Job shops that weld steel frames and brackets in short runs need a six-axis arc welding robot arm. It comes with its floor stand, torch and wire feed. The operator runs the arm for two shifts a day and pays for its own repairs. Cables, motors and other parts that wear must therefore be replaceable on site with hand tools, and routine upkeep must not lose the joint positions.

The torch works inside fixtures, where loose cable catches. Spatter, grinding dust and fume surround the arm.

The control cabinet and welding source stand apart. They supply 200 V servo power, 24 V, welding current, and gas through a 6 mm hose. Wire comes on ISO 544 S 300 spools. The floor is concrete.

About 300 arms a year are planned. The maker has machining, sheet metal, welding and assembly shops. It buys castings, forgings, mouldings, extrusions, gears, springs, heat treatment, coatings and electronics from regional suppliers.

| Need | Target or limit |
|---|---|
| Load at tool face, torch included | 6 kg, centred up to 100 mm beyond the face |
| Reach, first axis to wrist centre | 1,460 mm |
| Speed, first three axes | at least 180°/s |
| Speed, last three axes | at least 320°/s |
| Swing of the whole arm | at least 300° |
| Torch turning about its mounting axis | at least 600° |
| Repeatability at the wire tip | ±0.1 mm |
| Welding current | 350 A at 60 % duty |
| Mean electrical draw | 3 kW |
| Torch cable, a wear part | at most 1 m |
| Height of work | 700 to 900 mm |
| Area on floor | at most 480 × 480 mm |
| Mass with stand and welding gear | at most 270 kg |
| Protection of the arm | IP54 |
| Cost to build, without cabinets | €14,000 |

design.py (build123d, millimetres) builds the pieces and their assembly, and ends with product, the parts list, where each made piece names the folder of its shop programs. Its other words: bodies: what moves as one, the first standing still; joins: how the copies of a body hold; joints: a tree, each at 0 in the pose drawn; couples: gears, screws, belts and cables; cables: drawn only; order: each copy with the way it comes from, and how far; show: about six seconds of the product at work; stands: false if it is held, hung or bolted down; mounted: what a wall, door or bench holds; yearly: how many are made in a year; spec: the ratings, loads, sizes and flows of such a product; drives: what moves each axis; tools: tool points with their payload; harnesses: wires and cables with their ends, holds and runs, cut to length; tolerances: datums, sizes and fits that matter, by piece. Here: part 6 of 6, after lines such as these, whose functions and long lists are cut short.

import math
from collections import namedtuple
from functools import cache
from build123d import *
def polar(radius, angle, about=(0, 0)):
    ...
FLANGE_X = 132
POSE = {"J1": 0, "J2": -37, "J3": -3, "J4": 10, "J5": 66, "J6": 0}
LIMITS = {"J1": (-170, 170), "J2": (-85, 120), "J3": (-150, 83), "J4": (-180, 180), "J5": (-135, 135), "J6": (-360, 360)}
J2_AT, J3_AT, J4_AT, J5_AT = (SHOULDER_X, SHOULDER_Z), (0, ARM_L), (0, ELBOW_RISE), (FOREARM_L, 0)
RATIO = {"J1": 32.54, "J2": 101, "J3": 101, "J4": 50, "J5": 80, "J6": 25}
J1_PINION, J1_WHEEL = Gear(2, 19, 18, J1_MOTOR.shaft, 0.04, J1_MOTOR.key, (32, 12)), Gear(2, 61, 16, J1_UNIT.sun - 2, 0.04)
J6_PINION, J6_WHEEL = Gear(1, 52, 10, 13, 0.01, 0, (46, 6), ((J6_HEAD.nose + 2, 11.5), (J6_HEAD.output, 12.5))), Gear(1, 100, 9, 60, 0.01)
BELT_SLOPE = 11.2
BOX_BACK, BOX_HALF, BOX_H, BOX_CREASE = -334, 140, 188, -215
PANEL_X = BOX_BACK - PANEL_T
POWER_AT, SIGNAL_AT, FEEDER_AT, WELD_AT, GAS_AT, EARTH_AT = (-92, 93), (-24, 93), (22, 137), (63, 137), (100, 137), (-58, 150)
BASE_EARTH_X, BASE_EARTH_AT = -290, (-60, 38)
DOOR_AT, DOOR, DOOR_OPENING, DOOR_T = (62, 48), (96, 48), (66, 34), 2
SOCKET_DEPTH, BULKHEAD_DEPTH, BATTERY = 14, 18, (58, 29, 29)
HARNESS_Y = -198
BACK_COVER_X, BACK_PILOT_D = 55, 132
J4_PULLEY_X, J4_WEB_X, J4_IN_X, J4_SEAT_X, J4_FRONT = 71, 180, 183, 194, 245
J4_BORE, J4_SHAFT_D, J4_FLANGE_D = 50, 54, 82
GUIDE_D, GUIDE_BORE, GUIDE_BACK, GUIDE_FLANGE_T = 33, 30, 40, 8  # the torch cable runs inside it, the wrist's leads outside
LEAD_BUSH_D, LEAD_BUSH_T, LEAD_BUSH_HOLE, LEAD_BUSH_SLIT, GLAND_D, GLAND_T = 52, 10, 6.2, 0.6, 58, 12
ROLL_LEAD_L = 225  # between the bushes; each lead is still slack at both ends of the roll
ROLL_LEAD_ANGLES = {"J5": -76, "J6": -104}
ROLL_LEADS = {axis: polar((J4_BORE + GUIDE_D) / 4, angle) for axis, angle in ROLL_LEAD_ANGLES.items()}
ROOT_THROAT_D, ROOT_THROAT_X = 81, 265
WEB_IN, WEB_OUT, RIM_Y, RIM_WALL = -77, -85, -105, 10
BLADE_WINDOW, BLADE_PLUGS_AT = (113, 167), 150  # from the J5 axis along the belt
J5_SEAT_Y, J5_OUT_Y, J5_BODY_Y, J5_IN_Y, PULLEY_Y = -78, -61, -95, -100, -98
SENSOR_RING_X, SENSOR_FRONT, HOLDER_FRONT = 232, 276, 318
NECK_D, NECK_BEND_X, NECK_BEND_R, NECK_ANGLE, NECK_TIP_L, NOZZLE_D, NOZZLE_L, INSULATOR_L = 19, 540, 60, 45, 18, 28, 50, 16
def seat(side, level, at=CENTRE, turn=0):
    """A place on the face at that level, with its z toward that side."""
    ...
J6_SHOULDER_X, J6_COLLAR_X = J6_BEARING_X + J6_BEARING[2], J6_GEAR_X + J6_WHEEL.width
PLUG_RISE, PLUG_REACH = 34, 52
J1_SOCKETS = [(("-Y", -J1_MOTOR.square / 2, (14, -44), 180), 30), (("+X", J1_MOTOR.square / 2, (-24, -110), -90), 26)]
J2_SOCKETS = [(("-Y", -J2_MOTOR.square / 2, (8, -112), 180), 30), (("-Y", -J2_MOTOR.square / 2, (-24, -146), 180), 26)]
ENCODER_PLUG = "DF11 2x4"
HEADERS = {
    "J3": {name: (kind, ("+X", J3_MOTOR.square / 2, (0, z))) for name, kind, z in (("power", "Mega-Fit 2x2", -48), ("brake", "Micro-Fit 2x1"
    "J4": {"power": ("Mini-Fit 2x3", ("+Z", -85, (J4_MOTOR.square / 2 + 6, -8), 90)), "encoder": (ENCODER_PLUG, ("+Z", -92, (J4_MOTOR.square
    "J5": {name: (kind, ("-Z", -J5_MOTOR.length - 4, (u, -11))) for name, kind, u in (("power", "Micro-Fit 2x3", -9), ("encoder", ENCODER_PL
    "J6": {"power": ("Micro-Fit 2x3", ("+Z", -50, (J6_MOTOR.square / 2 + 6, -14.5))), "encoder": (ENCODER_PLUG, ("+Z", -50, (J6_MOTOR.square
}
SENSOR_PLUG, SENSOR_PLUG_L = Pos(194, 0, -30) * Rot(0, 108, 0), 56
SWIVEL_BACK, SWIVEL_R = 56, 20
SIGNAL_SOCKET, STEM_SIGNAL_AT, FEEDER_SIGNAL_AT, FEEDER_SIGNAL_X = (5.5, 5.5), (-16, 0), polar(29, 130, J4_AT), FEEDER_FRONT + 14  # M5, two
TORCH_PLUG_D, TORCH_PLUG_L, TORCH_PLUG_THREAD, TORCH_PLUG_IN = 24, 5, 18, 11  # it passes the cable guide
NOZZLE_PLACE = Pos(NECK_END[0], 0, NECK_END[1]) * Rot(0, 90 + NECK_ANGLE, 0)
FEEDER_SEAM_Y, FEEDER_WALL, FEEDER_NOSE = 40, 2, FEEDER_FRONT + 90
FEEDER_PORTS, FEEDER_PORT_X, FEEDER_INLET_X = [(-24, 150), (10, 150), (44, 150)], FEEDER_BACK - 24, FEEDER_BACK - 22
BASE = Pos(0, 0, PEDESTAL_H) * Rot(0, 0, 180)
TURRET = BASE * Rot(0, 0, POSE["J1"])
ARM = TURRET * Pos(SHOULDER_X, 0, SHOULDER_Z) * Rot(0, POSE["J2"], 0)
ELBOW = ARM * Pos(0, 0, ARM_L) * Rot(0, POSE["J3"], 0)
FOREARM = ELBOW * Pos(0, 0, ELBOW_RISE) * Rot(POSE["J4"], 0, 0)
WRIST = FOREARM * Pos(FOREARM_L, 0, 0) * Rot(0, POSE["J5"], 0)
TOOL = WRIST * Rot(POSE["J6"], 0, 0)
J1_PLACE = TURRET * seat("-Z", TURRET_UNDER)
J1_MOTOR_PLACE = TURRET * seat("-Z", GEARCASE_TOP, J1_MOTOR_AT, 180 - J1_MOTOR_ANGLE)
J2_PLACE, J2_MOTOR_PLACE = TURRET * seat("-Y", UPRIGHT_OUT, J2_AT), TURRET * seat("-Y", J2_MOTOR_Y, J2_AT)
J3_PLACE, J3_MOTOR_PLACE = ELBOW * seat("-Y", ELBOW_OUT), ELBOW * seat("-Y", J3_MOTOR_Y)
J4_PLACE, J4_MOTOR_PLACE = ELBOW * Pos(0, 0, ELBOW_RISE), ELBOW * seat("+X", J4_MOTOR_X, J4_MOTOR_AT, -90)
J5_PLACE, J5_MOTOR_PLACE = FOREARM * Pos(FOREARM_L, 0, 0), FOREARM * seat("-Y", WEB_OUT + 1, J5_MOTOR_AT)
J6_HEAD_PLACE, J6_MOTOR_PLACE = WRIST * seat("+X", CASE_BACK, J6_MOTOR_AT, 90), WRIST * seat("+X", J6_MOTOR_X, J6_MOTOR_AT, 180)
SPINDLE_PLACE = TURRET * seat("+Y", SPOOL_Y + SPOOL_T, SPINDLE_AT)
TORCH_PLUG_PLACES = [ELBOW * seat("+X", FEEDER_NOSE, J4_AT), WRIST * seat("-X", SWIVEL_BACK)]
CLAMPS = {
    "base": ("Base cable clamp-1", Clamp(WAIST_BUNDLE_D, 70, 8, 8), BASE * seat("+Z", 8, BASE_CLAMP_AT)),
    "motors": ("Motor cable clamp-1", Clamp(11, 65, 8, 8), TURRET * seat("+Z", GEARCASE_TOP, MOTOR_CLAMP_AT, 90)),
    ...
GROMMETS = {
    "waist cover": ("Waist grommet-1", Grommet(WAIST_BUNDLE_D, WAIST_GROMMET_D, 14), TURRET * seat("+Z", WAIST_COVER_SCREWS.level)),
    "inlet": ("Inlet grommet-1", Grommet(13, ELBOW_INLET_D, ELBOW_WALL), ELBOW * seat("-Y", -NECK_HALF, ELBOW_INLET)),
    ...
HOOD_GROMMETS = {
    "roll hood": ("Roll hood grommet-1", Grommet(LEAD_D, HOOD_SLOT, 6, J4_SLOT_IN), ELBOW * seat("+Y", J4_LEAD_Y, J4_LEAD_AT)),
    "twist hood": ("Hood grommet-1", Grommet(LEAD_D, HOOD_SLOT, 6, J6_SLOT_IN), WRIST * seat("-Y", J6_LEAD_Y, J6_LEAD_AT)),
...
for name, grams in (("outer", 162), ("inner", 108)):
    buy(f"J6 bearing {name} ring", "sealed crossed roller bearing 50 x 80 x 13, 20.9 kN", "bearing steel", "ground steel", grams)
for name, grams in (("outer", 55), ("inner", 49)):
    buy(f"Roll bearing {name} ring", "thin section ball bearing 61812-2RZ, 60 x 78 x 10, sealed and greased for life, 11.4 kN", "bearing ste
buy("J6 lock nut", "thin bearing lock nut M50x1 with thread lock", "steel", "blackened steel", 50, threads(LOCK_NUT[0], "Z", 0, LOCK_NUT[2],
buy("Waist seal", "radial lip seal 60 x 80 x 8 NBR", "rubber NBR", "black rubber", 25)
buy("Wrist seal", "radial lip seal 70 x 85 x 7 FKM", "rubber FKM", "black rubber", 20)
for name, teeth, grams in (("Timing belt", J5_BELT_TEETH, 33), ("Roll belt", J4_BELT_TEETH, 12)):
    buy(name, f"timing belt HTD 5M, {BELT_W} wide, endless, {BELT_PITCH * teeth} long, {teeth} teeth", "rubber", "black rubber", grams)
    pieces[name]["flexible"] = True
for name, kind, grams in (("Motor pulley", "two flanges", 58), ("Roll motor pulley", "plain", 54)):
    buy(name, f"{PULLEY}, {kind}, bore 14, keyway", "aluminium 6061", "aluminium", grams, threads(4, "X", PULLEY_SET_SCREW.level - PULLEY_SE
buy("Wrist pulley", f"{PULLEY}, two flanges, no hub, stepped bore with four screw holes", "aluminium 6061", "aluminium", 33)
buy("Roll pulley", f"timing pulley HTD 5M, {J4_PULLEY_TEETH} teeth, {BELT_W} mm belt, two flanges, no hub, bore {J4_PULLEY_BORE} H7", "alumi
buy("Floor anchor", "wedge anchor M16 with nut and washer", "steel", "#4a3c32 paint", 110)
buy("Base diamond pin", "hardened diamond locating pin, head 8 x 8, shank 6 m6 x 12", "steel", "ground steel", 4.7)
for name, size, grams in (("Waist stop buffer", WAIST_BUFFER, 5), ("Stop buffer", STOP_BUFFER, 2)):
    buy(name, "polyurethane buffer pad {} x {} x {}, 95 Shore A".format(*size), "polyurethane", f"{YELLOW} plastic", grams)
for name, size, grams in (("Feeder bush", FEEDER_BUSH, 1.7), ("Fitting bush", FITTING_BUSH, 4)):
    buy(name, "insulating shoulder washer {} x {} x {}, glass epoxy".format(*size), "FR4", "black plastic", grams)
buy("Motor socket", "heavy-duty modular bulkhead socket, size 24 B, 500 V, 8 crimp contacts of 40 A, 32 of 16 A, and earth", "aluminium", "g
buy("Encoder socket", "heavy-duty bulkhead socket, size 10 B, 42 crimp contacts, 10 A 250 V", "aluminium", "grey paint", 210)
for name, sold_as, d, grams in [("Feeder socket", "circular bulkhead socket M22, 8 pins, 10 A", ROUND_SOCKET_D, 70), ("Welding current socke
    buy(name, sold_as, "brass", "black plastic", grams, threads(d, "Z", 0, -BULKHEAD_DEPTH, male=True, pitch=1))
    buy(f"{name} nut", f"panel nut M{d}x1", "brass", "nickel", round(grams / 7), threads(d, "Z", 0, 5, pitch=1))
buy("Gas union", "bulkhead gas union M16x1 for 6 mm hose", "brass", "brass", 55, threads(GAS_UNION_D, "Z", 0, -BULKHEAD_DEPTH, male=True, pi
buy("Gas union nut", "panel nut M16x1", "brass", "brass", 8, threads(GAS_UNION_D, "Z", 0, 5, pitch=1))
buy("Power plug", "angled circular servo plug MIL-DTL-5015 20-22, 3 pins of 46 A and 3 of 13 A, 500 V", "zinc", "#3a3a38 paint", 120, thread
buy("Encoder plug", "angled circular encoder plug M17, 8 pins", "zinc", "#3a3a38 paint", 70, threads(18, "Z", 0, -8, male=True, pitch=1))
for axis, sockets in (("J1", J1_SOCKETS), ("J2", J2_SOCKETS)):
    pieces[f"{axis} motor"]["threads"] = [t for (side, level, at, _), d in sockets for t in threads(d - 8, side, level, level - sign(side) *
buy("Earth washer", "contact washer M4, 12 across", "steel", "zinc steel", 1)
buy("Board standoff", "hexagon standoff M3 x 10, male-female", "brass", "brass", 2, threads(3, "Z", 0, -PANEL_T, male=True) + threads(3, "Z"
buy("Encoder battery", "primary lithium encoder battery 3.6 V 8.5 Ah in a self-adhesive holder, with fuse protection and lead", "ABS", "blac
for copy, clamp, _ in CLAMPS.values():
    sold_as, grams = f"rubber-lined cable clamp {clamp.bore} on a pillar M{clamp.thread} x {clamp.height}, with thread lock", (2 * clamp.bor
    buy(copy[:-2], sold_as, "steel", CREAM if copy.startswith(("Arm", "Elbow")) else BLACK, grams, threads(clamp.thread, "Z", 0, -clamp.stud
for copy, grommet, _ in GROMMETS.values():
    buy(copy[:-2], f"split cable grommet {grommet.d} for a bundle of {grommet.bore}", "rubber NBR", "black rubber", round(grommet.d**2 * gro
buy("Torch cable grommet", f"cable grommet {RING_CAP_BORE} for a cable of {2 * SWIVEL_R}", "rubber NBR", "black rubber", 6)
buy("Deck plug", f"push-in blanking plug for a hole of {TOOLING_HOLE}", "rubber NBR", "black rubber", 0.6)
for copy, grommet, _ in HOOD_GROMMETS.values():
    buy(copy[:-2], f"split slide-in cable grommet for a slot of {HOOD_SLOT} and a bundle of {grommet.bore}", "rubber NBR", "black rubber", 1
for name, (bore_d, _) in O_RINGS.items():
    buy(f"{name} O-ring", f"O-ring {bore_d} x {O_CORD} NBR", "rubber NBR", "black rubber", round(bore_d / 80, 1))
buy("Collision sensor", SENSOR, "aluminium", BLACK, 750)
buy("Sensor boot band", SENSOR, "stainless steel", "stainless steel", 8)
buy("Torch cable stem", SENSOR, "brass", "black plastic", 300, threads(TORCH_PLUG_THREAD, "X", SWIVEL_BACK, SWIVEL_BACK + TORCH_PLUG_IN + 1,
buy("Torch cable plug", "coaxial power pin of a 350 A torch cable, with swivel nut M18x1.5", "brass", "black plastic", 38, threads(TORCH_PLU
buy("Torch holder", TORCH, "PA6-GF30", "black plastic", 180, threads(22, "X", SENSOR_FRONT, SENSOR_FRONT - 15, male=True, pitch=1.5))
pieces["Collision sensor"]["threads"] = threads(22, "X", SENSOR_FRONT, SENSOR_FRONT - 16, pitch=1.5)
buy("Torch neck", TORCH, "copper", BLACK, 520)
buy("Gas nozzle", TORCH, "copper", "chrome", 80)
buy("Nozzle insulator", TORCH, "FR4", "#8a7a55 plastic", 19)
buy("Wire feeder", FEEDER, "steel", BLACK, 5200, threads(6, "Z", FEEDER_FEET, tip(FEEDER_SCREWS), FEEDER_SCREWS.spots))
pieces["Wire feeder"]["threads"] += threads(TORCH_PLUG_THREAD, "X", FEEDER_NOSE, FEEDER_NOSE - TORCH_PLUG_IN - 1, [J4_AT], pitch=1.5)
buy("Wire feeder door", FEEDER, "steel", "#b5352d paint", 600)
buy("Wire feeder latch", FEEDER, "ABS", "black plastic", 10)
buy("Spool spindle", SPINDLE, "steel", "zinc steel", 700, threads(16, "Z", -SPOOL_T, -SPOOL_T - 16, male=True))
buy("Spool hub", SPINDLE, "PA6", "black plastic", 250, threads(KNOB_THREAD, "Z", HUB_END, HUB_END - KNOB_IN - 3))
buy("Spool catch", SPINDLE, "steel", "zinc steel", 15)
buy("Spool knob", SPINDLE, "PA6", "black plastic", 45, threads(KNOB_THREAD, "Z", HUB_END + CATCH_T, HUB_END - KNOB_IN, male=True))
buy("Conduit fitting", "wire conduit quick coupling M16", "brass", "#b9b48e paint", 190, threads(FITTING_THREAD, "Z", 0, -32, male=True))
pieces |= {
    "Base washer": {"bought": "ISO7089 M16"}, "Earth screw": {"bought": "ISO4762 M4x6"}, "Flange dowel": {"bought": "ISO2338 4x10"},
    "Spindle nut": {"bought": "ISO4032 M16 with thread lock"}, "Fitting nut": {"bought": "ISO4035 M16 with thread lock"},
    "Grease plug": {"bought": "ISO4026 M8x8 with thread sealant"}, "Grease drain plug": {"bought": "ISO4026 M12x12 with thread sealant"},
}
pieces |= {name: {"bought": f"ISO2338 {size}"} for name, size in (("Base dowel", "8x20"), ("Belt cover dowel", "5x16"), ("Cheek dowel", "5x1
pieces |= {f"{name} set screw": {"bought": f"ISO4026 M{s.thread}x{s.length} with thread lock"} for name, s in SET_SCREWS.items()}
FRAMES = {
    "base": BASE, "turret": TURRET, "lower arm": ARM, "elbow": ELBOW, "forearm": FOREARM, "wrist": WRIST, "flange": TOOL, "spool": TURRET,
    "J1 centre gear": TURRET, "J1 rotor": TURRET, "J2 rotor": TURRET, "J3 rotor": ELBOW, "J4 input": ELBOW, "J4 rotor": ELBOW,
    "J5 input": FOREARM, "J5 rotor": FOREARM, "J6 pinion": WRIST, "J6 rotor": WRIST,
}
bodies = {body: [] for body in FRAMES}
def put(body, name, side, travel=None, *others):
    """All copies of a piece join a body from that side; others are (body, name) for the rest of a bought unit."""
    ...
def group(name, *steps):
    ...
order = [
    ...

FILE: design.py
    group(
        "wrist",
        put("wrist", "Wrist housing", "+X", 30),
        put("wrist", "J6 bearing outer ring", "-X", 50, ("flange", "J6 bearing inner ring")),
        put("flange", "@flange", "+X", 60),
        put("flange", "J6 lock nut", "-X", 40),
        put("wrist", "Bearing cap", "-X", 40),
        put("wrist", "Bearing cap screw", "-X"),
        put("wrist", "Torch cable grommet", "-X", 20),
        put("wrist", "J6 reducer housing", "-X", 60, ("J6 pinion", "J6 reducer output"), ("J6 rotor", "J6 reducer input")),
        put("wrist", "J6 motor", "-X", 40, ("J6 rotor", "J6 rotor")),
        put("J6 pinion", "Twist pinion", "+X", 40),
        put("J6 pinion", "Twist pinion screw", "+X"),
        put("wrist", "Twist set screw", "-Z", 30),
        put("wrist", "J6 motor screw", "-X", 140),
        put("wrist", "Lid dowel", "+X", 30),
        put("wrist", "Wrist lid", "+X", 30),
        put("wrist", "Wrist lid screw", "+X"),
        put("wrist", "Wrist seal", "+X", 30),
        put("wrist", "Grease plug-4", "+Y", 20),
        put("wrist", "Cheek dowel", "-Y", 30),
        put("wrist", "Wrist cheek", "-Y", 30),
        put("wrist", "Wrist stop pin", "-Y", 30),
        put("wrist", "Cheek screw", "-Y"),
        put("wrist", "Wrist sleeve", "+Y", 120),
    ),
    put("wrist", "@wrist", "+Y", 70),
    put("wrist", "J5 output screw", "+Y"),
    put("wrist", "Wire guard", "-Y", 30),
    put("turret", "Cable outrigger", "-Y", 120),
    put("turret", "Outrigger screw", "+Z", 25),
    put("turret", "Motor cable clamp", "+Z", 10),
    put("turret", "Waist cable clamp", "+Z", 10),
    put("turret", "Shoulder cable clamp", "+Z", 10),
    put("lower arm", "Arm cable clamp", "-Y", 20),
    put("elbow", "Elbow cable clamp", "-Y", 20, ("elbow", "Neck cable clamp"), ("elbow", "Inlet grommet")),
    put("elbow", "Outlet grommet", "-X", 40),
    # The bushes and split grommets are closed round the leads as these are drawn in; the gland hangs loose on them until then.
    group("lead gland", put("elbow", "Lead gland", "-X", 30), put("elbow", "Lead bush-1", "+X", 20)),
    put("elbow", "@lead gland", "-X", 30),
    put("elbow", "Lead gland screw", "-X"),
    put("forearm", "Lead bush-2", "+X", 120),
    put("forearm", "Well grommet", "-Z", 10) | {"path": [[12 * v for v in heading(FOREARM, "-Z")], [60 * v for v in heading(FOREARM, "+Y")]]},
    put("wrist", "Wrist cable clamp", "+Y", 120, ("wrist", "Sleeve grommet")),
    group("shelf", put("elbow", "Feeder shelf", "-X", 30), put("elbow", "Shelf gusset", "-Z", 120)),
    put("elbow", "@shelf", "-X", 30),
    put("elbow", "Shelf screw", "-X"),
    put("elbow", "Shelf cable clamp", "-Z", 100),
    put("forearm", "Cable guide", "+X", 330),
    put("forearm", "Cable guide screw", "+X", 120),
    group("battery", put("base", "Battery door", "-X", 30), put("base", "Encoder battery", "+X", 20)),
    group(
        "panel",
        put("base", "Connector panel", "-X", 30),
        put("base", "Welding current socket", "-X", 30),
        put("base", "Welding current socket nut", "+X", 30),
        put("base", "Motor socket", "-X", 30, ("base", "Encoder socket"), ("base", "Feeder socket"), ("base", "Gas union")),
        put("base", "Socket screw", "-X"),
        put("base", "Feeder socket nut", "+X", 30, ("base", "Gas union nut"), ("base", "Earth washer-1"), ("base", "Board standoff")),
        put("base", "Earth screw-1", "+X", 20),
        put("base", "Battery board", "+X", 20),
        put("base", "Board screw", "+X"),
        put("base", "@battery", "-X", 50),
        put("base", "Door screw", "-X"),
    ),
    put("base", "Earth washer-2", "-X", 60),
    put("base", "Earth screw-2", "-X", 60),
    put("base", "@panel", "-X", 50),
    put("base", "Panel screw", "-X"),
    put("base", "Panel lip screw", "+Z"),
    put("elbow", "Roll hood grommet", "+Y", 130),
    put("elbow", "Roll motor hood", "-X", 150),
    put("elbow", "Roll hood screw", "-X"),
    put("elbow", "Feeder bush-1", "+Z", 20, *(("elbow", bush) for bush in copies("Feeder bush", 4)[1:])),
    put("elbow", "Wire feeder", "+Y", 200, ("elbow", "Wire feeder door"), ("elbow", "Wire feeder latch")),
    put("elbow", "Feeder bush-5", "-Z", 260, *(("elbow", bush) for bush in copies("Feeder bush", 8)[5:])),
    put("elbow", "Feeder screw", "-Z", 260),
    put("elbow", "Elbow cap", "+Y", 50),
    put("elbow", "Elbow cap screw", "+Y"),
    put("forearm", "Root cover", "+Y", 20),
    put("forearm", "Root cover screw", "+Y"),
    put("forearm", "Side cover", "+Y", 10) | {"path": [[10 * v for v in heading(FOREARM, "+Y")], [200 * v for v in heading(FOREARM, "+Z")]]},
    put("forearm", "Side cover screw", "+Y"),
    put("forearm", "Belt cover", "-Y", 40),
    put("forearm", "Belt cover screw", "-Y"),
    put("wrist", "Hood grommet", "-Z", 70),
    put("wrist", "Twist motor hood", "-X", 130),
    put("wrist", "Twist hood screw", "+X"),
    put("wrist", "Twist hood cover", "+Y", 20),
    put("wrist", "Hood cover screw", "+Y"),
    put("flange", "Torch adapter", "+X", 20),
    put("flange", "Adapter screw", "+X"),
    put("flange", "Flange dowel-2", "+X", 20),
    put("flange", "Collision sensor", "+X", 130, ("wrist", "Torch cable stem"), ("flange", "Sensor boot band")),
    put("flange", "Sensor screw", "+X", 20),
    put("elbow", "Torch cable plug-1", "+X", 20),
    put("wrist", "Torch cable plug-2", "-X", 20),
    put("flange", "Torch holder", "+X", 30, ("flange", "Torch neck"), ("flange", "Nozzle insulator"), ("flange", "Gas nozzle")),
    put("turret", "Spool bracket", "+Y", 30),
    put("turret", "Spool bracket screw", "+Y"),
    put("turret", "Spool spindle", "+Y", 40, ("spool", "Spool hub"), ("spool", "Spool catch"), ("spool", "Spool knob")),
    put("turret", "Spindle nut", "-Y", 20),
    put("turret", "Fitting bush-1", "+Z", 20),
    put("turret", "Conduit fitting", "+Z", 40),
    put("turret", "Fitting bush-2", "-Z", 40),
    put("turret", "Fitting nut", "-Z", 40),
]


# ---------------------------------------------------------------- joints and drives
def hinge(name, on, moves, place, axis):
    joint = {"name": name, "type": "hinge", "on": on, "moves": moves, "at": point(place, 0, 0, 0), "axis": heading(FRAMES[on], axis)}
    return joint | ({"range": [limit - POSE[name] for limit in LIMITS[name]]} if name in LIMITS else {})


def shaft(name, on, place, axis):
    return hinge(name, on, name, place, axis)


joints = [
    hinge("J1", "base", "turret", J1_PLACE, "+Z"),
    hinge("J2", "turret", "lower arm", J2_PLACE, "+Y"),
    hinge("J3", "lower arm", "elbow", J3_PLACE, "+Y"),
    hinge("J4", "elbow", "forearm", FOREARM * Pos(J4_FRONT, 0, 0), "+X"),
    hinge("J5", "forearm", "wrist", WRIST * Pos(0, J5_SEAT_Y, 0), "+Y"),
    hinge("J6", "wrist", "flange", TOOL * Pos(J6_SHOULDER_X, 0, 0), "+X"),
    shaft("J1 centre gear", "turret", J1_PLACE, "+Z"),
    shaft("J1 rotor", "turret", J1_MOTOR_PLACE, "+Z"),
    shaft("J2 rotor", "turret", J2_MOTOR_PLACE, "+Y"),
    shaft("J3 rotor", "elbow", J3_MOTOR_PLACE, "+Y"),
    shaft("J4 input", "elbow", J4_PLACE * Pos(J4_SEAT_X, 0, 0), "+X"),
    shaft("J4 rotor", "elbow", J4_MOTOR_PLACE, "+X"),
    shaft("J5 input", "forearm", J5_PLACE * Pos(0, J5_SEAT_Y, 0), "+Y"),
    shaft("J5 rotor", "forearm", J5_MOTOR_PLACE, "+Y"),
    shaft("J6 pinion", "wrist", J6_HEAD_PLACE, "+X"),
    shaft("J6 rotor", "wrist", J6_MOTOR_PLACE, "+X"),
    shaft("spool", "turret", SPINDLE_PLACE, "+Y"),
]


def reducer(follows, drive, ratio, first, second):
    return {"follows": follows, "drive": drive, "ratio": ratio, "between": [f"{first}-1", f"{second}-1"], "unit": True}


def gears(follows, drive, name, pinion, wheel):
    return {"follows": follows, "drive": drive, "ratio": -wheel.teeth / pinion.teeth, "between": [f"{name} pinion-1", f"{name} gear-1"]}


couples = [
    reducer("J1 centre gear", "J1", -RATIO["J1"], "J1 reducer input", "J1 reducer carrier"),
    gears("J1 rotor", "J1 centre gear", "Waist", J1_PINION, J1_WHEEL),
    reducer("J2 rotor", "J2", RATIO["J2"], "J2 reducer input", "J2 reducer carrier"),
    reducer("J3 rotor", "J3", -RATIO["J3"], "J3 reducer input", "J3 reducer carrier"),
    reducer("J4 input", "J4", -RATIO["J4"], "J4 reducer input", "J4 reducer output"),
    {"follows": "J4 rotor", "drive": "J4 input", "between": ["Roll motor pulley-1", "Roll pulley-1"], "belt": "Roll belt-1"},
    reducer("J5 input", "J5", -RATIO["J5"], "J5 reducer input", "J5 reducer output"),
    {"follows": "J5 rotor", "drive": "J5 input", "between": ["Motor pulley-1", "Wrist pulley-1"], "belt": "Timing belt-1"},
    gears("J6 pinion", "J6", "Twist", J6_PINION, J6_WHEEL),
    reducer("J6 rotor", "J6 pinion", RATIO["J6"], "J6 reducer input", "J6 reducer output"),
]
drives = [
    {"joint": axis, "by": [f"{axis} motor-1", f"{axis} rotor-1"], "rated": rated, "peak": peak, "speed": speed, "brake": True}
    for axis, rated, peak, speed in [("J1", 390, 1150, 200), ("J2", 780, 1960, 200), ("J3", 245, 610, 200), ("J4", 43, 92, 400), ("J5", 22, 43, 356), ("J6", 12, 36, 600)]
]


# ---------------------------------------------------------------- wiring where it runs inside
# The controller and the welding source stand in cabinets of their own; their cables end on the base's panel.
#   Motor socket: U, V, W of six 200 V servo drivers (J1 8.2 A and J2 11.5 A on the 40 A contacts, J3 5 A, J4 2.8 A, J5 1.5 A, J6 1 A; three times that at peak),
#     six 24 V brake outputs (0.3 to 0.9 A, released when live) and earth, under 0.1 ohm to each motor. The cabinet's stop button cuts drivers and brake outputs.
#   Encoder socket: 5 V, 0.1 A, one RS-485 pair and the screen from each driver's encoder input. The screen has a pin in every plug.
#   Battery board: 3.6 V from the cell, 0.1 mA to each encoder's turn counter, on the third pair under that screen.
#   Feeder socket, from the welding source: 24 V 3.5 A feed motor, 24 V 0.3 A gas valve, and the collision sensor's 24 V stop loop.
#   Welding current socket: 350 A at 60 % duty, shared by three fine-stranded conductors; it returns through the work. Gas union: shielding gas.
# Three harnesses follow one another: Arm, Forearm from the plugs behind the elbow's inlet grommet, and Wrist from the plugs under the side cover.
Circuit = namedtuple("Circuit", "phase amps earth brake brake_amps")  # wire sizes in AWG
CIRCUITS = {
    "J1": Circuit(16, 8.2, 16, 22, 0.8), "J2": Circuit(14, 11.5, 14, 22, 0.9), "J3": Circuit(16, 5, 16, 24, 0.4),
    "J4": Circuit(22, 2.8, 18, 26, 0.3), "J5": Circuit(24, 1.5, 18, 26, 0.3), "J6": Circuit(26, 1, 18, 26, 0.3),
}
SIGNALS = [("5V", "red", 0.1), ("0V", "black", 0.1), ("DATA+", "blue", 0.02), ("DATA-", "violet", 0.02), ("BAT+", "orange", 0.001), ("BAT-", "brown", 0.001), ("SCREEN", "grey", 0)]
WELD_AMPS, WELD_WIRE = 270, "35 mm2 silicone flex black"


def pins(name, before=0, count=6):
    return [f"{name}.{before + pin}" for pin in range(1, count + 1)]


def power_wires(axis, starts, finishes, **sizes):
    c = CIRCUITS[axis]._replace(**sizes)
    leads = [("U", c.phase, "red", c.amps), ("V", c.phase, "white", c.amps), ("W", c.phase, "black", c.amps), ("PE", c.earth, "green-yellow", 0), ("BRAKE+", c.brake, "yellow", c.brake_amps), ("BRAKE-", c.brake, "blue", c.brake_amps)]
    return [[f"{axis} {net}", start, finish, f"AWG{size} PTFE flex 600 V {colour}", load] for (net, size, colour, load), start, finish in zip(leads, starts, finishes)]


def encoder_cable(axis, start, before_start, finish, before_finish=0):
    """Three twisted pairs and the screen's drain wire."""
    cores = [[f"{axis} {net}", str(before_start + pin), str(before_finish + pin), colour, load] for pin, (net, colour, load) in enumerate(SIGNALS, 1)]
    return {"kind": "7x0.08 screened twisted pair PTFE robot cable", "d": 4.4, "from": start, "to": finish, "cores": cores}


def encoder_pairs(axis, start, before_start, finish):
    """Beyond the elbow, where J4 and J5 twist the leads over short ways, each pair is a thin cable with its own spiral screen and jacket.

    The data pair's drain wire has the screen's pin; behind each plug a solder sleeve joins the other two screens to it."""
    *cores, drain = encoder_cable(axis, start, before_start, finish)["cores"]
    pairs = [cores[:2], [*cores[2:4], drain], cores[4:]]
    return [{"kind": f"{len(pair)}x0.08 screened twisted pair PTFE robot cable", "d": 2.2, "from": start, "to": finish, "cores": pair} for pair in pairs]


wires = [["PE", f"power.{pin}", f"{lug}.1", "2.5 mm2 green-yellow"] for pin, lug in ((41, "base earth"), (42, "earth"))]
wires += [["WELD+", f"weld in.{pin}", f"weld out.{pin}", WELD_WIRE, WELD_AMPS / 3] for pin in (1, 2, 3)]
cables = [{"kind": "black PU hose 6x4", "d": 6, "from": "gas in", "to": "gas out"}]
forearm_wires, forearm_cables = [], []
for k, axis in enumerate(CIRCUITS):
    first, slot = len(SIGNALS) * k, k - 3
    for pin, (net, colour, load) in enumerate(SIGNALS, first + 1):
        source = (f"{net}>{axis} {net}", f"battery.{2 * k + 1 + (net == 'BAT-')}") if net.startswith("BAT") else (f"{axis} {net}", f"signal.{pin}")
        wires.append([*source, f"jackets.{pin}", f"AWG26 PTFE flex {colour}", load])
    if slot < 0:
        wires += power_wires(axis, pins("power", 6 * k), pins("J3 power", 0, 4) + pins("J3 brake", 0, 2) if axis == "J3" else pins(f"{axis} power"))
        cables.append(encoder_cable(axis, "jackets", first, f"{axis} encoder"))
    else:
        last = "blade" if axis == "J6" else axis
        wires += power_wires(axis, pins("power", 6 * k), pins("elbow power", 6 * slot), earth=16)
        cables.append(encoder_cable(axis, "jackets", first, "elbow encoder", len(SIGNALS) * slot))
        forearm_wires += power_wires(axis, pins("elbow power", 6 * slot), pins(f"{last} power"))
        forearm_cables += encoder_pairs(axis, "elbow encoder", len(SIGNALS) * slot, f"{last} encoder")
wrist_wires, wrist_cables = power_wires("J6", pins("blade power"), pins("J6 power"), earth=22), encoder_pairs("J6", "blade encoder", 0, "J6 encoder")
feeder_leads = [("FEED+", "red", 3.5), ("FEED-", "black", 3.5), ("VALVE+", "brown", 0.3), ("VALVE-", "blue", 0.3), ("STOP1", "white", 0.02), ("STOP2", "grey", 0.02)]
cables.append({"kind": "6x0.75 robot cable", "d": 7, "from": "control in", "to": "control out", "cores": [[net, str(pin), str(pin), colour, load] for pin, (net, colour, load) in enumerate(feeder_leads, 1)]})


def end(on, by, place, level=0, **more):
    """A plug or terminal that leaves along the z of its place."""
    return {"on": f"{on}-1", "by": by, "at": point(place, 0, 0, level), "out": heading(place, "+Z"), "row": heading(place, "+X")} | more


def angled_plug(axis, drawn, by, place, **more):
    return end(f"{axis} motor", by, place * seat("+X", PLUG_REACH, (0, PLUG_RISE)), drawn=drawn, fitted_in_place=True, keyed=f"label {axis}", **more)


def motor_ends(axis, frame):
    return {f"{axis} {name}": end(f"{axis} motor", kind, frame * seat(*place)) for name, (kind, place) in HEADERS[axis].items()}


def plug_pairs(pairs, mates=None):
    """The halves of inline plug pairs on the supply's side, or those that mate with the named harness."""
    if mates:
        return {name: end(on, by, place * Rot(180, 0, 0), mates=f"{mates}.{name}") for name, (on, by, place) in pairs.items()}
    return {name: end(*pair) for name, pair in pairs.items()}


def breakout(frame, at, along):
    return {"at": point(frame, *at), "along": heading(frame, *along)}


def via(frame, *points):
    return [point(frame, *at) for at in points]


def along_blade(distance, y, rise=0):
    x, z = polar(rise, 90 + BELT_SLOPE, polar(distance, 180 + BELT_SLOPE, J5_AT))
    return x, y, z

def round_guide(axis):
    """A lead leaves the rear bush straight, and its slack lies in a bow round the cable guide."""
    return via(J4_PLACE, *((x, *polar((J4_BORE + GUIDE_D) / 4, ROLL_LEAD_ANGLES[axis] + turn)) for x, turn in ((80, -3), (105, -20), (130, -55), (155, -86), (180, -90), (205, -58), (230, -12))))


ELBOW_PAIRS = {f"elbow {name}": ("Elbow housing", by, ELBOW * seat("-Y", y, at)) for name, by, y, at in (("power", "Mini-Fit 2x9", 4, (190, 140.7)), ("encoder", "DF11 2x11", 10, (204, 93)))}
BLADE_PAIRS = {
    f"blade {name}": ("Forearm", by, FOREARM * Pos(*along_blade(BLADE_PLUGS_AT, WEB_OUT - 0.5, rise)) * Rot(0, -BELT_SLOPE, 0) * seat("-X", 0)) for name, by, rise in (("power", "Micro-Fit 2x3", -10.8), ("encoder", ENCODER_PLUG, 11.8))
}
ends = {
    "power": end("Connector panel", "heavy-duty 42", BASE * seat("+X", PANEL_X + SOCKET_DEPTH, POWER_AT), drawn="Motor socket-1", amps=16, fitted_in_place=True, keyed="size 24 B"),
    "signal": end("Connector panel", "heavy-duty 42", BASE * seat("+X", PANEL_X + SOCKET_DEPTH, SIGNAL_AT), drawn="Encoder socket-1", amps=10, fitted_in_place=True, keyed="size 10 B"),
    "earth": end("Earth screw", "ring M4", BASE * seat("-Z", EARTH_AT[1], (BOX_BACK + 1, EARTH_AT[0]))),
    "base earth": end("Earth screw", "ring M4", BASE * seat("+Z", BASE_EARTH_AT[1], (BASE_EARTH_X - 2, BASE_EARTH_AT[0])) * Rot(0, -15, 0)) | {"on": "Earth screw-2"},
    "battery": {"board": "Battery board-1", "ref": "J2"},
    "jackets": {"by": "strip"} | breakout(BASE, (-250, -6, 88), (1, 0.1, -0.1)),
    "control in": end("Connector panel", "M17 8", BASE * seat("+X", PANEL_X + BULKHEAD_DEPTH, FEEDER_AT), drawn="Feeder socket-1", fitted_in_place=True),
    "weld in": end("Welding current socket", "screw", BASE * seat("+X", PANEL_X + BULKHEAD_DEPTH, WELD_AT), amps=400, mm2=50, pitch=10.5),
    "gas in": end("Gas union", "fitting", BASE * seat("+X", PANEL_X + BULKHEAD_DEPTH, GAS_AT)),
    "J1 power": angled_plug("J1", "Power plug-1", "heavy-duty 6", J1_MOTOR_PLACE * seat(*J1_SOCKETS[0][0]), amps=46),
    "J1 encoder": angled_plug("J1", "Encoder plug-1", "M17 8", J1_MOTOR_PLACE * seat(*J1_SOCKETS[1][0])),
    "J2 power": angled_plug("J2", "Power plug-2", "heavy-duty 6", J2_MOTOR_PLACE * seat(*J2_SOCKETS[0][0]), amps=46),
    "J2 encoder": angled_plug("J2", "Encoder plug-2", "M17 8", J2_MOTOR_PLACE * seat(*J2_SOCKETS[1][0])),
    **motor_ends("J3", J3_MOTOR_PLACE),
    **plug_pairs(ELBOW_PAIRS),
    "control out": end("Wire feeder", "M17 8", ELBOW * seat("-X", FEEDER_PORT_X, FEEDER_PORTS[0]), drawn="Wire feeder-1", fitted_in_place=True),
    "weld out": end("Wire feeder", "screw", ELBOW * seat("-X", FEEDER_PORT_X, FEEDER_PORTS[1]), amps=400, mm2=50, pitch=10.5),
    "gas out": end("Wire feeder", "fitting", ELBOW * seat("-X", FEEDER_PORT_X, FEEDER_PORTS[2])),
}
holds = {name: {"by": copy, "at": point(place, 0, 0, clamp.height), "along": heading(place, "+X")} for name, (copy, clamp, place) in CLAMPS.items()}
holds |= {name: {"by": copy, "at": point(place, 0, 0, -grommet.length / 2), "along": heading(place, "+Z")} for name, (copy, grommet, place) in (GROMMETS | HOOD_GROMMETS).items()}
for copy, side, frame, front in (("Lead bush-1", "rear", J4_PLACE, BACK_COVER_X), ("Lead bush-2", "front", FOREARM, ROOT_THROAT_X)):
    holds |= {f"{axis} {side}": {"by": copy, "at": point(frame, front - LEAD_BUSH_T / 2, *at), "along": heading(frame, "+X")} for axis, at in ROLL_LEADS.items()}
holds |= {
    "neck": breakout(ELBOW, (187, -128, 127), (0, 1, 0)),
    "feeder": breakout(ELBOW, (-500, 10, 160), (1, 0, 0.1)),
    "J3 fork": breakout(ELBOW, (92, 20, 48), (-0.6, 0, -0.8)),
    "elbow fork": breakout(ELBOW, (138, 30, 160), (-0.7, 0, 0.7)),
    "J4 fork": breakout(ELBOW, (6, -66, 192), (-1, -0.05, 0)),
    "J6 fork": breakout(WRIST, (60, -27, -74), (-1, 0, -0.2)),
}
runs = [
    {"via": ["power", 215, "base"], "cover": "braid"}, ["signal", 95, "jackets"], ["battery", 115, "jackets"], ["jackets", 69, "base"], ["power", 75, "earth"], ["power", 110, "base earth"],
    ["control in", 190, "base"], ["weld in", 204, "base"], ["gas in", 215, "base"],
    # A slack turn in the base and the rise through the sleeve share the twist of J1.
    {"via": ["base", 950, *via(BASE, (-120, 25, 72), (-60, 100, 55), (40, 115, 45), (115, 40, 45), (100, -60, 50), (20, -100, 65), (-35, -55, 100), (-8, -8, 160), (0, 0, 230)), "waist cover"], "cover": "braid"},
    {"via": ["waist cover", 115, *via(TURRET, (-2, 20, 362)), "motors"], "cover": "braid"},
    {"via": ["waist cover", 180, *via(TURRET, (8, -30, 362), (12, -85, 376)), "waist"], "cover": "sleeve"},
    {"via": ["motors", 215, "J1 power"], "cover": "sleeve"}, {"via": ["motors", 230, *via(TURRET, (2, 100, 405), (18, 62, 455), (10, 40, 508)), "J1 encoder"], "cover": "sleeve"},
    {"via": ["motors", 175, *via(TURRET, (30, 108, 368), (75, 78, 353)), "J2 power"], "cover": "sleeve"}, {"via": ["motors", 120, "J2 encoder"], "cover": "sleeve"},
    # A loop round each of the shoulder and the elbow.
    {"via": ["waist", 132, "shoulder"], "cover": "sleeve"},
    {"via": ["shoulder", 590, *via(ARM, (0, HARNESS_Y, -108), (80, HARNESS_Y, -76), (110, HARNESS_Y, 0), (92, HARNESS_Y, 130)), "arm low"], "cover": "sleeve"},
    {"via": ["arm low", 146, "arm high"], "cover": "sleeve"},
    {"via": ["arm high", 600, *via(ELBOW, (40, HARNESS_Y, -64), (80, HARNESS_Y, 10)), "elbow"], "cover": "sleeve"},
    {"via": ["elbow", 106, "neck"], "cover": "sleeve"},
    {"via": ["neck", 92, "side"], "cover": "sleeve"},
    {"via": ["side", 410, *via(ELBOW, (0, -76, 122), (-100, -55, 72), (-160, 0, 52)), "shelf"], "cover": "sleeve"},
    {"via": ["shelf", 555, *via(ELBOW, (-296, 10, 25), (-392, -5, -26), (-495, -8, -13), (-555, -5, 47), (-562, 3, 120)), "feeder"], "cover": "sleeve"},
    ["feeder", 102, "control out"], ["feeder", 94, "weld out"], ["feeder", 105, "gas out"],
    {"via": ["neck", 85, "inlet"], "cover": "sleeve"},
    {"via": ["inlet", 155, *via(ELBOW, (160, -18, 112)), "J3 fork"], "cover": "braid"},
    ["J3 fork", 78, "J3 power"], ["J3 fork", 78, "J3 brake"], ["J3 fork", 78, "J3 encoder"],
    ["inlet", 45, "elbow power"], ["inlet", 73, "elbow encoder"],
]
forearm_runs = [
    ["elbow power", 70, "elbow fork"], ["elbow encoder", 112, "elbow fork"], {"via": ["elbow fork", 75, "outlet"], "cover": "braid"},
    {"via": ["outlet", 90, *via(ELBOW, (28, 10, 184)), "roll hood"], "cover": "sleeve"},
    ["roll hood", 47, "J4 fork"], ["J4 fork", 34, "J4 power"], ["J4 fork", 46, "J4 encoder"],
    # The leads of J5 and J6, each in a closed sleeve, stand still up to the rear bush, and move only between the two bushes as the forearm rolls.
    {"via": ["outlet", 80, *via(J4_PLACE, (32, 17, -32)), "J5 rear", ROLL_LEAD_L, *round_guide("J5"), "J5 front", 75, *via(FOREARM, (292, 17, -21)), "J5 well"], "cover": "sleeve"},
    {"via": ["outlet", 90, *via(J4_PLACE, (27, 10, -34)), "J6 rear", ROLL_LEAD_L, *round_guide("J6"), "J6 front", 95, *via(FOREARM, (310, 8, -21)), "J6 well"], "cover": "sleeve"},
    ["J5 well", 66, "J5 power"], ["J5 well", 62, "J5 encoder"],
    ["J6 well", 175, *via(FOREARM, (344, -15, -62), (344, -65, -60), (360, -91, -66)), "blade root"],
    ["blade root", 91, "blade"], ["blade", 75, "blade power"], ["blade", 75, "blade encoder"],
]
wrist_runs = [
    ["blade power", 75, "blade end"], ["blade encoder", 80, "blade end"],
    {"via": ["blade end", 162, *via(FOREARM, along_blade(22, -128), along_blade(0, -108)), "sleeve"], "cover": "sleeve"},
    {"via": ["sleeve", 58, *via(WRIST, (12, -30, -8)), "wrist"], "cover": "sleeve"},
    {"via": ["wrist", 88, *via(WRIST, (55, -44, -41), (69, -56, -54), (84, -55, -62)), "twist hood"], "cover": "sleeve"},
    ["twist hood", 40, *via(WRIST, (80, -26, -65)), "J6 fork"], ["J6 fork", 33, "J6 power"], ["J6 fork", 33, "J6 encoder"],
]


def harness(name, its_ends, its_runs, its_wires, its_cables=()):
    stations = [station for run in its_runs for station in (run["via"] if isinstance(run, dict) else run)]
    its_holds = {hold: place for hold, place in holds.items() if hold in stations}
    return {"name": name, "after": "Shelf cable clamp-1", "ends": its_ends, "holds": its_holds, "runs": its_runs, "wires": its_wires, "cables": list(its_cables)}


harnesses = [
    harness("Arm", ends, runs, wires, cables),
    harness("Forearm", plug_pairs(ELBOW_PAIRS, "Arm") | motor_ends("J4", J4_MOTOR_PLACE) | motor_ends("J5", J5_MOTOR_PLACE) | plug_pairs(BLADE_PAIRS), forearm_runs, forearm_wires, forearm_cables),
    harness("Wrist", plug_pairs(BLADE_PAIRS, "Forearm") | motor_ends("J6", J6_MOTOR_PLACE), wrist_runs, wrist_wires, wrist_cables),
    {
        "name": "Battery lead", "after": "@battery",
        "ends": {"cell": end("Encoder battery", "lead", BASE * seat("+X", PANEL_X + BATTERY[2], DOOR_AT)), "board": {"board": "Battery board-1", "ref": "J1"}},
        "runs": [["cell", 110, "board"]],
        "wires": [["CELL+", "cell.1", "board.1", "AWG24 red", 0.001], ["BAT-", "cell.2", "board.2", "AWG24 black", 0.001]],
    },
    {
        # A ready-made wear part: six copper ropes, 50 mm2 in all, and the sensor's two cores lie round the gas hose, which holds the wire liner.
        # Its power pins screw into the feeder and the stem. Behind each pin the two cores leave as a tail with a signal plug of their own;
        # the longer tail goes through the cable guide ahead of its pin.
        # The stop loop runs: feeder, STOP1, first slip ring, the sensor's switch, sensor lead, the holder's contact, sensor lead, second slip ring, STOP2.
        "name": "Torch cable",
        "ends": {
            "feeder": end("Wire feeder", "mould", TORCH_PLUG_PLACES[0], TORCH_PLUG_L, drawn="Torch cable plug-1"),
            "torch": end("Torch cable stem", "mould", TORCH_PLUG_PLACES[1], TORCH_PLUG_L, drawn="Torch cable plug-2"),
            "feeder signal": end("Wire feeder", "M5 2", ELBOW * seat("+X", FEEDER_SIGNAL_X, FEEDER_SIGNAL_AT)),
            "torch signal": end("Torch cable stem", "M5 2", WRIST * seat("-X", SWIVEL_BACK, STEM_SIGNAL_AT)),
        },
        "holds": {"feeder fork": breakout(J4_PLACE, (FEEDER_NOSE + 20, 0, 0), (1, 0, 0)), "torch fork": breakout(WRIST, (SWIVEL_BACK - 25, 0, 0), (1, 0, 0))},
        "runs": [
            {"via": ["feeder", 15, "feeder fork", 820, *via(FOREARM, (60, 0, 0), (265, 0, 0), (335, 2, 14), (487, 10, 90), (599, 10, 102), (681, 6, 58)), "torch fork", 20, "torch"], "cover": "sleeve"},
            {"via": ["feeder fork", 97, "feeder signal"], "cover": "sleeve"}, {"via": ["torch fork", 32, "torch signal"], "cover": "sleeve"},
        ],
        "wires": [
            *(["WELD+", f"feeder.{pin}", f"torch.{pin}", "AWG8 silicone flex black", WELD_AMPS / 6] for pin in range(1, 7)),
            *([net, f"feeder signal.{pin}", f"torch signal.{pin}", f"AWG26 PTFE flex {colour}", load] for pin, (net, colour, load) in enumerate(feeder_leads[4:], 1)),
        ],
        "cables": [{"kind": "black gas hose 12x8", "d": 12, "from": "feeder", "to": "torch"}],
    },
    {
        "name": "Sensor lead",
        "ends": {"switch": end("Collision sensor", "mould", TOOL * SENSOR_PLUG, SENSOR_PLUG_L / 2), "holder": end("Torch holder", "mould", TOOL * seat("-Z", -33, (SENSOR_FRONT + 12, 0)) * Rot(0, -35, 0))},
        "runs": [["switch", 76, "holder"]],
        "cables": [{"kind": "2x0.25 cable", "d": 4.5, "from": "switch", "to": "holder", "cores": [[net, str(pin), str(pin), colour, load] for pin, (net, colour, load) in enumerate(feeder_leads[4:], 1)]}],
    },
]
COIL = [
    (-150, 335, 430), (-146, 290, 500), (-142, 215, 565), (-140, 140, 572), (-140, 75, 530), (-140, 62, 445), (-140, 85, 350), (-140, 130, 270), (-140, 200, 200), (-140, 312, 198),
    (-140, 384, 298), (-142, 384, 388), (-150, 312, 492), (-156, 215, 570), (-158, 145, 578), (-158, 94, 535), (-158, 84, 480), (-158, 110, 418), (-158, 168, 364), (-158, 220, 338),
    (-158, 286, 340), (-160, 305, 400), (-185, 312, 392), (-260, 305, 275), (-400, 290, 80), (-540, 270, -105), (-578, 250, -180), (-566, 222, -208), (-494, 140, -142), (-385, 55, -20),
]
wire_conduit = [{"d": 12, "finish": "black rubber", "through": [["turret", point(TURRET, *at), heading(TURRET, *(Vector(after) - Vector(before)))] for before, at, after in zip(COIL[:1] + COIL, COIL, COIL[1:] + COIL[-1:])]}]

product = {
    "name": "Six-axis arc welding robot arm",
    "yearly": 300,
    "pieces": pieces,
    "bodies": bodies,
    "joins": [
        # MAG fillet welds
        ["Column-1", "Floor plate-1", "weld"], ["Top plate-1", "Column-1", "weld"], ["Shelf gusset-1", "Feeder shelf-1", "weld"],
        # The battery holder's adhesive pad (the cell unclips from the holder), and retaining compound on the sleeve, in the roll pulley and in its bearing
        ["Encoder battery-1", "Battery door-1", "glue"], ["Wrist sleeve-1", "Wrist cheek-1", "glue"], ["Roll drive tube-1", "Roll pulley-1", "glue"],
        ["Roll drive tube-1", "Roll bearing inner ring-1", "glue"],
        # The stops' pads are bonded
        *([buffer, f"Stop block-{k // 2 + 1}", "glue"] for k, buffer in enumerate(copies("Stop buffer", COUNTS["Stop buffer"]))),
        *([buffer, "Base-1", "glue"] for buffer in copies("Waist stop buffer", 2)),
        # The twist gear and the waist sleeve are shrink fits. J1's gears slide on, which spares the bearings of motor and reducer:
        # the centre gear has a pilot and six screws, the pinion a key and two set screws.
        # Lip seals and the m6 dowels are drawn at their nominal sizes, plugs and grommets without their inner lips
        ["Flange dowel-2", "Torch adapter-1", "press"], ["Lead bush-1", "Lead gland-1", "press"], ["Lead bush-2", "Forearm-1", "press"],
        *([copy, f"{outer}-1", "press"] for inner, outer in [
            ("Waist sleeve", "Base"), ("Waist seal", "Turret"), ("Tool flange", "Twist gear"),
            ("Wrist seal", "Wrist lid"), ("Flange dowel", "Tool flange"), ("Torch cable grommet", "Bearing cap"), ("Torch cable stem", "Torch cable grommet"),
            ("Base dowel", "Top plate"), ("Base diamond pin", "Top plate"), ("Belt cover dowel", "Forearm"), ("Cheek dowel", "Wrist housing"), ("Lid dowel", "Wrist housing"), ("Wrist stop pin", "Wrist cheek"),
            ("Deck plug", "Base"), ("Waist grommet", "Waist cover"), ("Inlet grommet", "Elbow housing"), ("Outlet grommet", "Back cover"), ("Well grommet", "Forearm"),
            ("Sleeve grommet", "Wrist sleeve"), ("Roll hood grommet", "Roll motor hood"), ("Hood grommet", "Twist motor hood"),
        ] for copy in copies(inner, COUNTS.get(inner, 1))),
    ],
    "tolerances": {"together": [["Forearm", "Belt cover"], ["Wrist housing", "Wrist lid"], ["Wrist housing", "Wrist cheek"]]},  # their dowel holes are finished with the two screwed together
    "joints": joints,
    "couples": couples,
    "drives": drives,
    "tools": [{"on": "Tool flange-1", "at": point(TOOL, FLANGE_X, 0, 0), "payload_kg": 6}],
    "harnesses": harnesses,
    "cables": wire_conduit,
    "order": order,
    "show": [
        {"move": {"J1": -35, "J2": 55, "J3": 5, "J4": -35, "J5": -16, "J6": -50}, "seconds": 1.6},
        {"move": {"J1": -25, "J2": 66, "J3": 9, "J4": -25, "J5": -26, "J6": -40}, "seconds": 0.6},
        {"move": {"J1": 25, "J2": 66, "J3": 9, "J4": 5, "J5": -26, "J6": 40}, "seconds": 2.2, "steady": True},
        {"move": {"J1": 45, "J2": 104, "J3": -72, "J4": 50, "J5": 10, "J6": 120}, "seconds": 1.2},
        {"move": {"J1": 0, "J2": 0, "J3": 0, "J4": 0, "J5": 0, "J6": 0}, "seconds": 1.6},
    ],
    "stands": False,
    "mounted": ["Floor plate-1", *copies("Floor anchor", COUNTS["Floor anchor"])],
    "spec": {
        "grams": 237000, "volts": 200, "watts": 3000, "ip": 54,
        "flows": [{"of": "argon", "bar": 3, "in": point(BASE, PANEL_X - 18, *GAS_AT), "out": point(TOOL * NOZZLE_PLACE, 0, 0, NOZZLE_L - 4), "bore": 3}],
    },
}
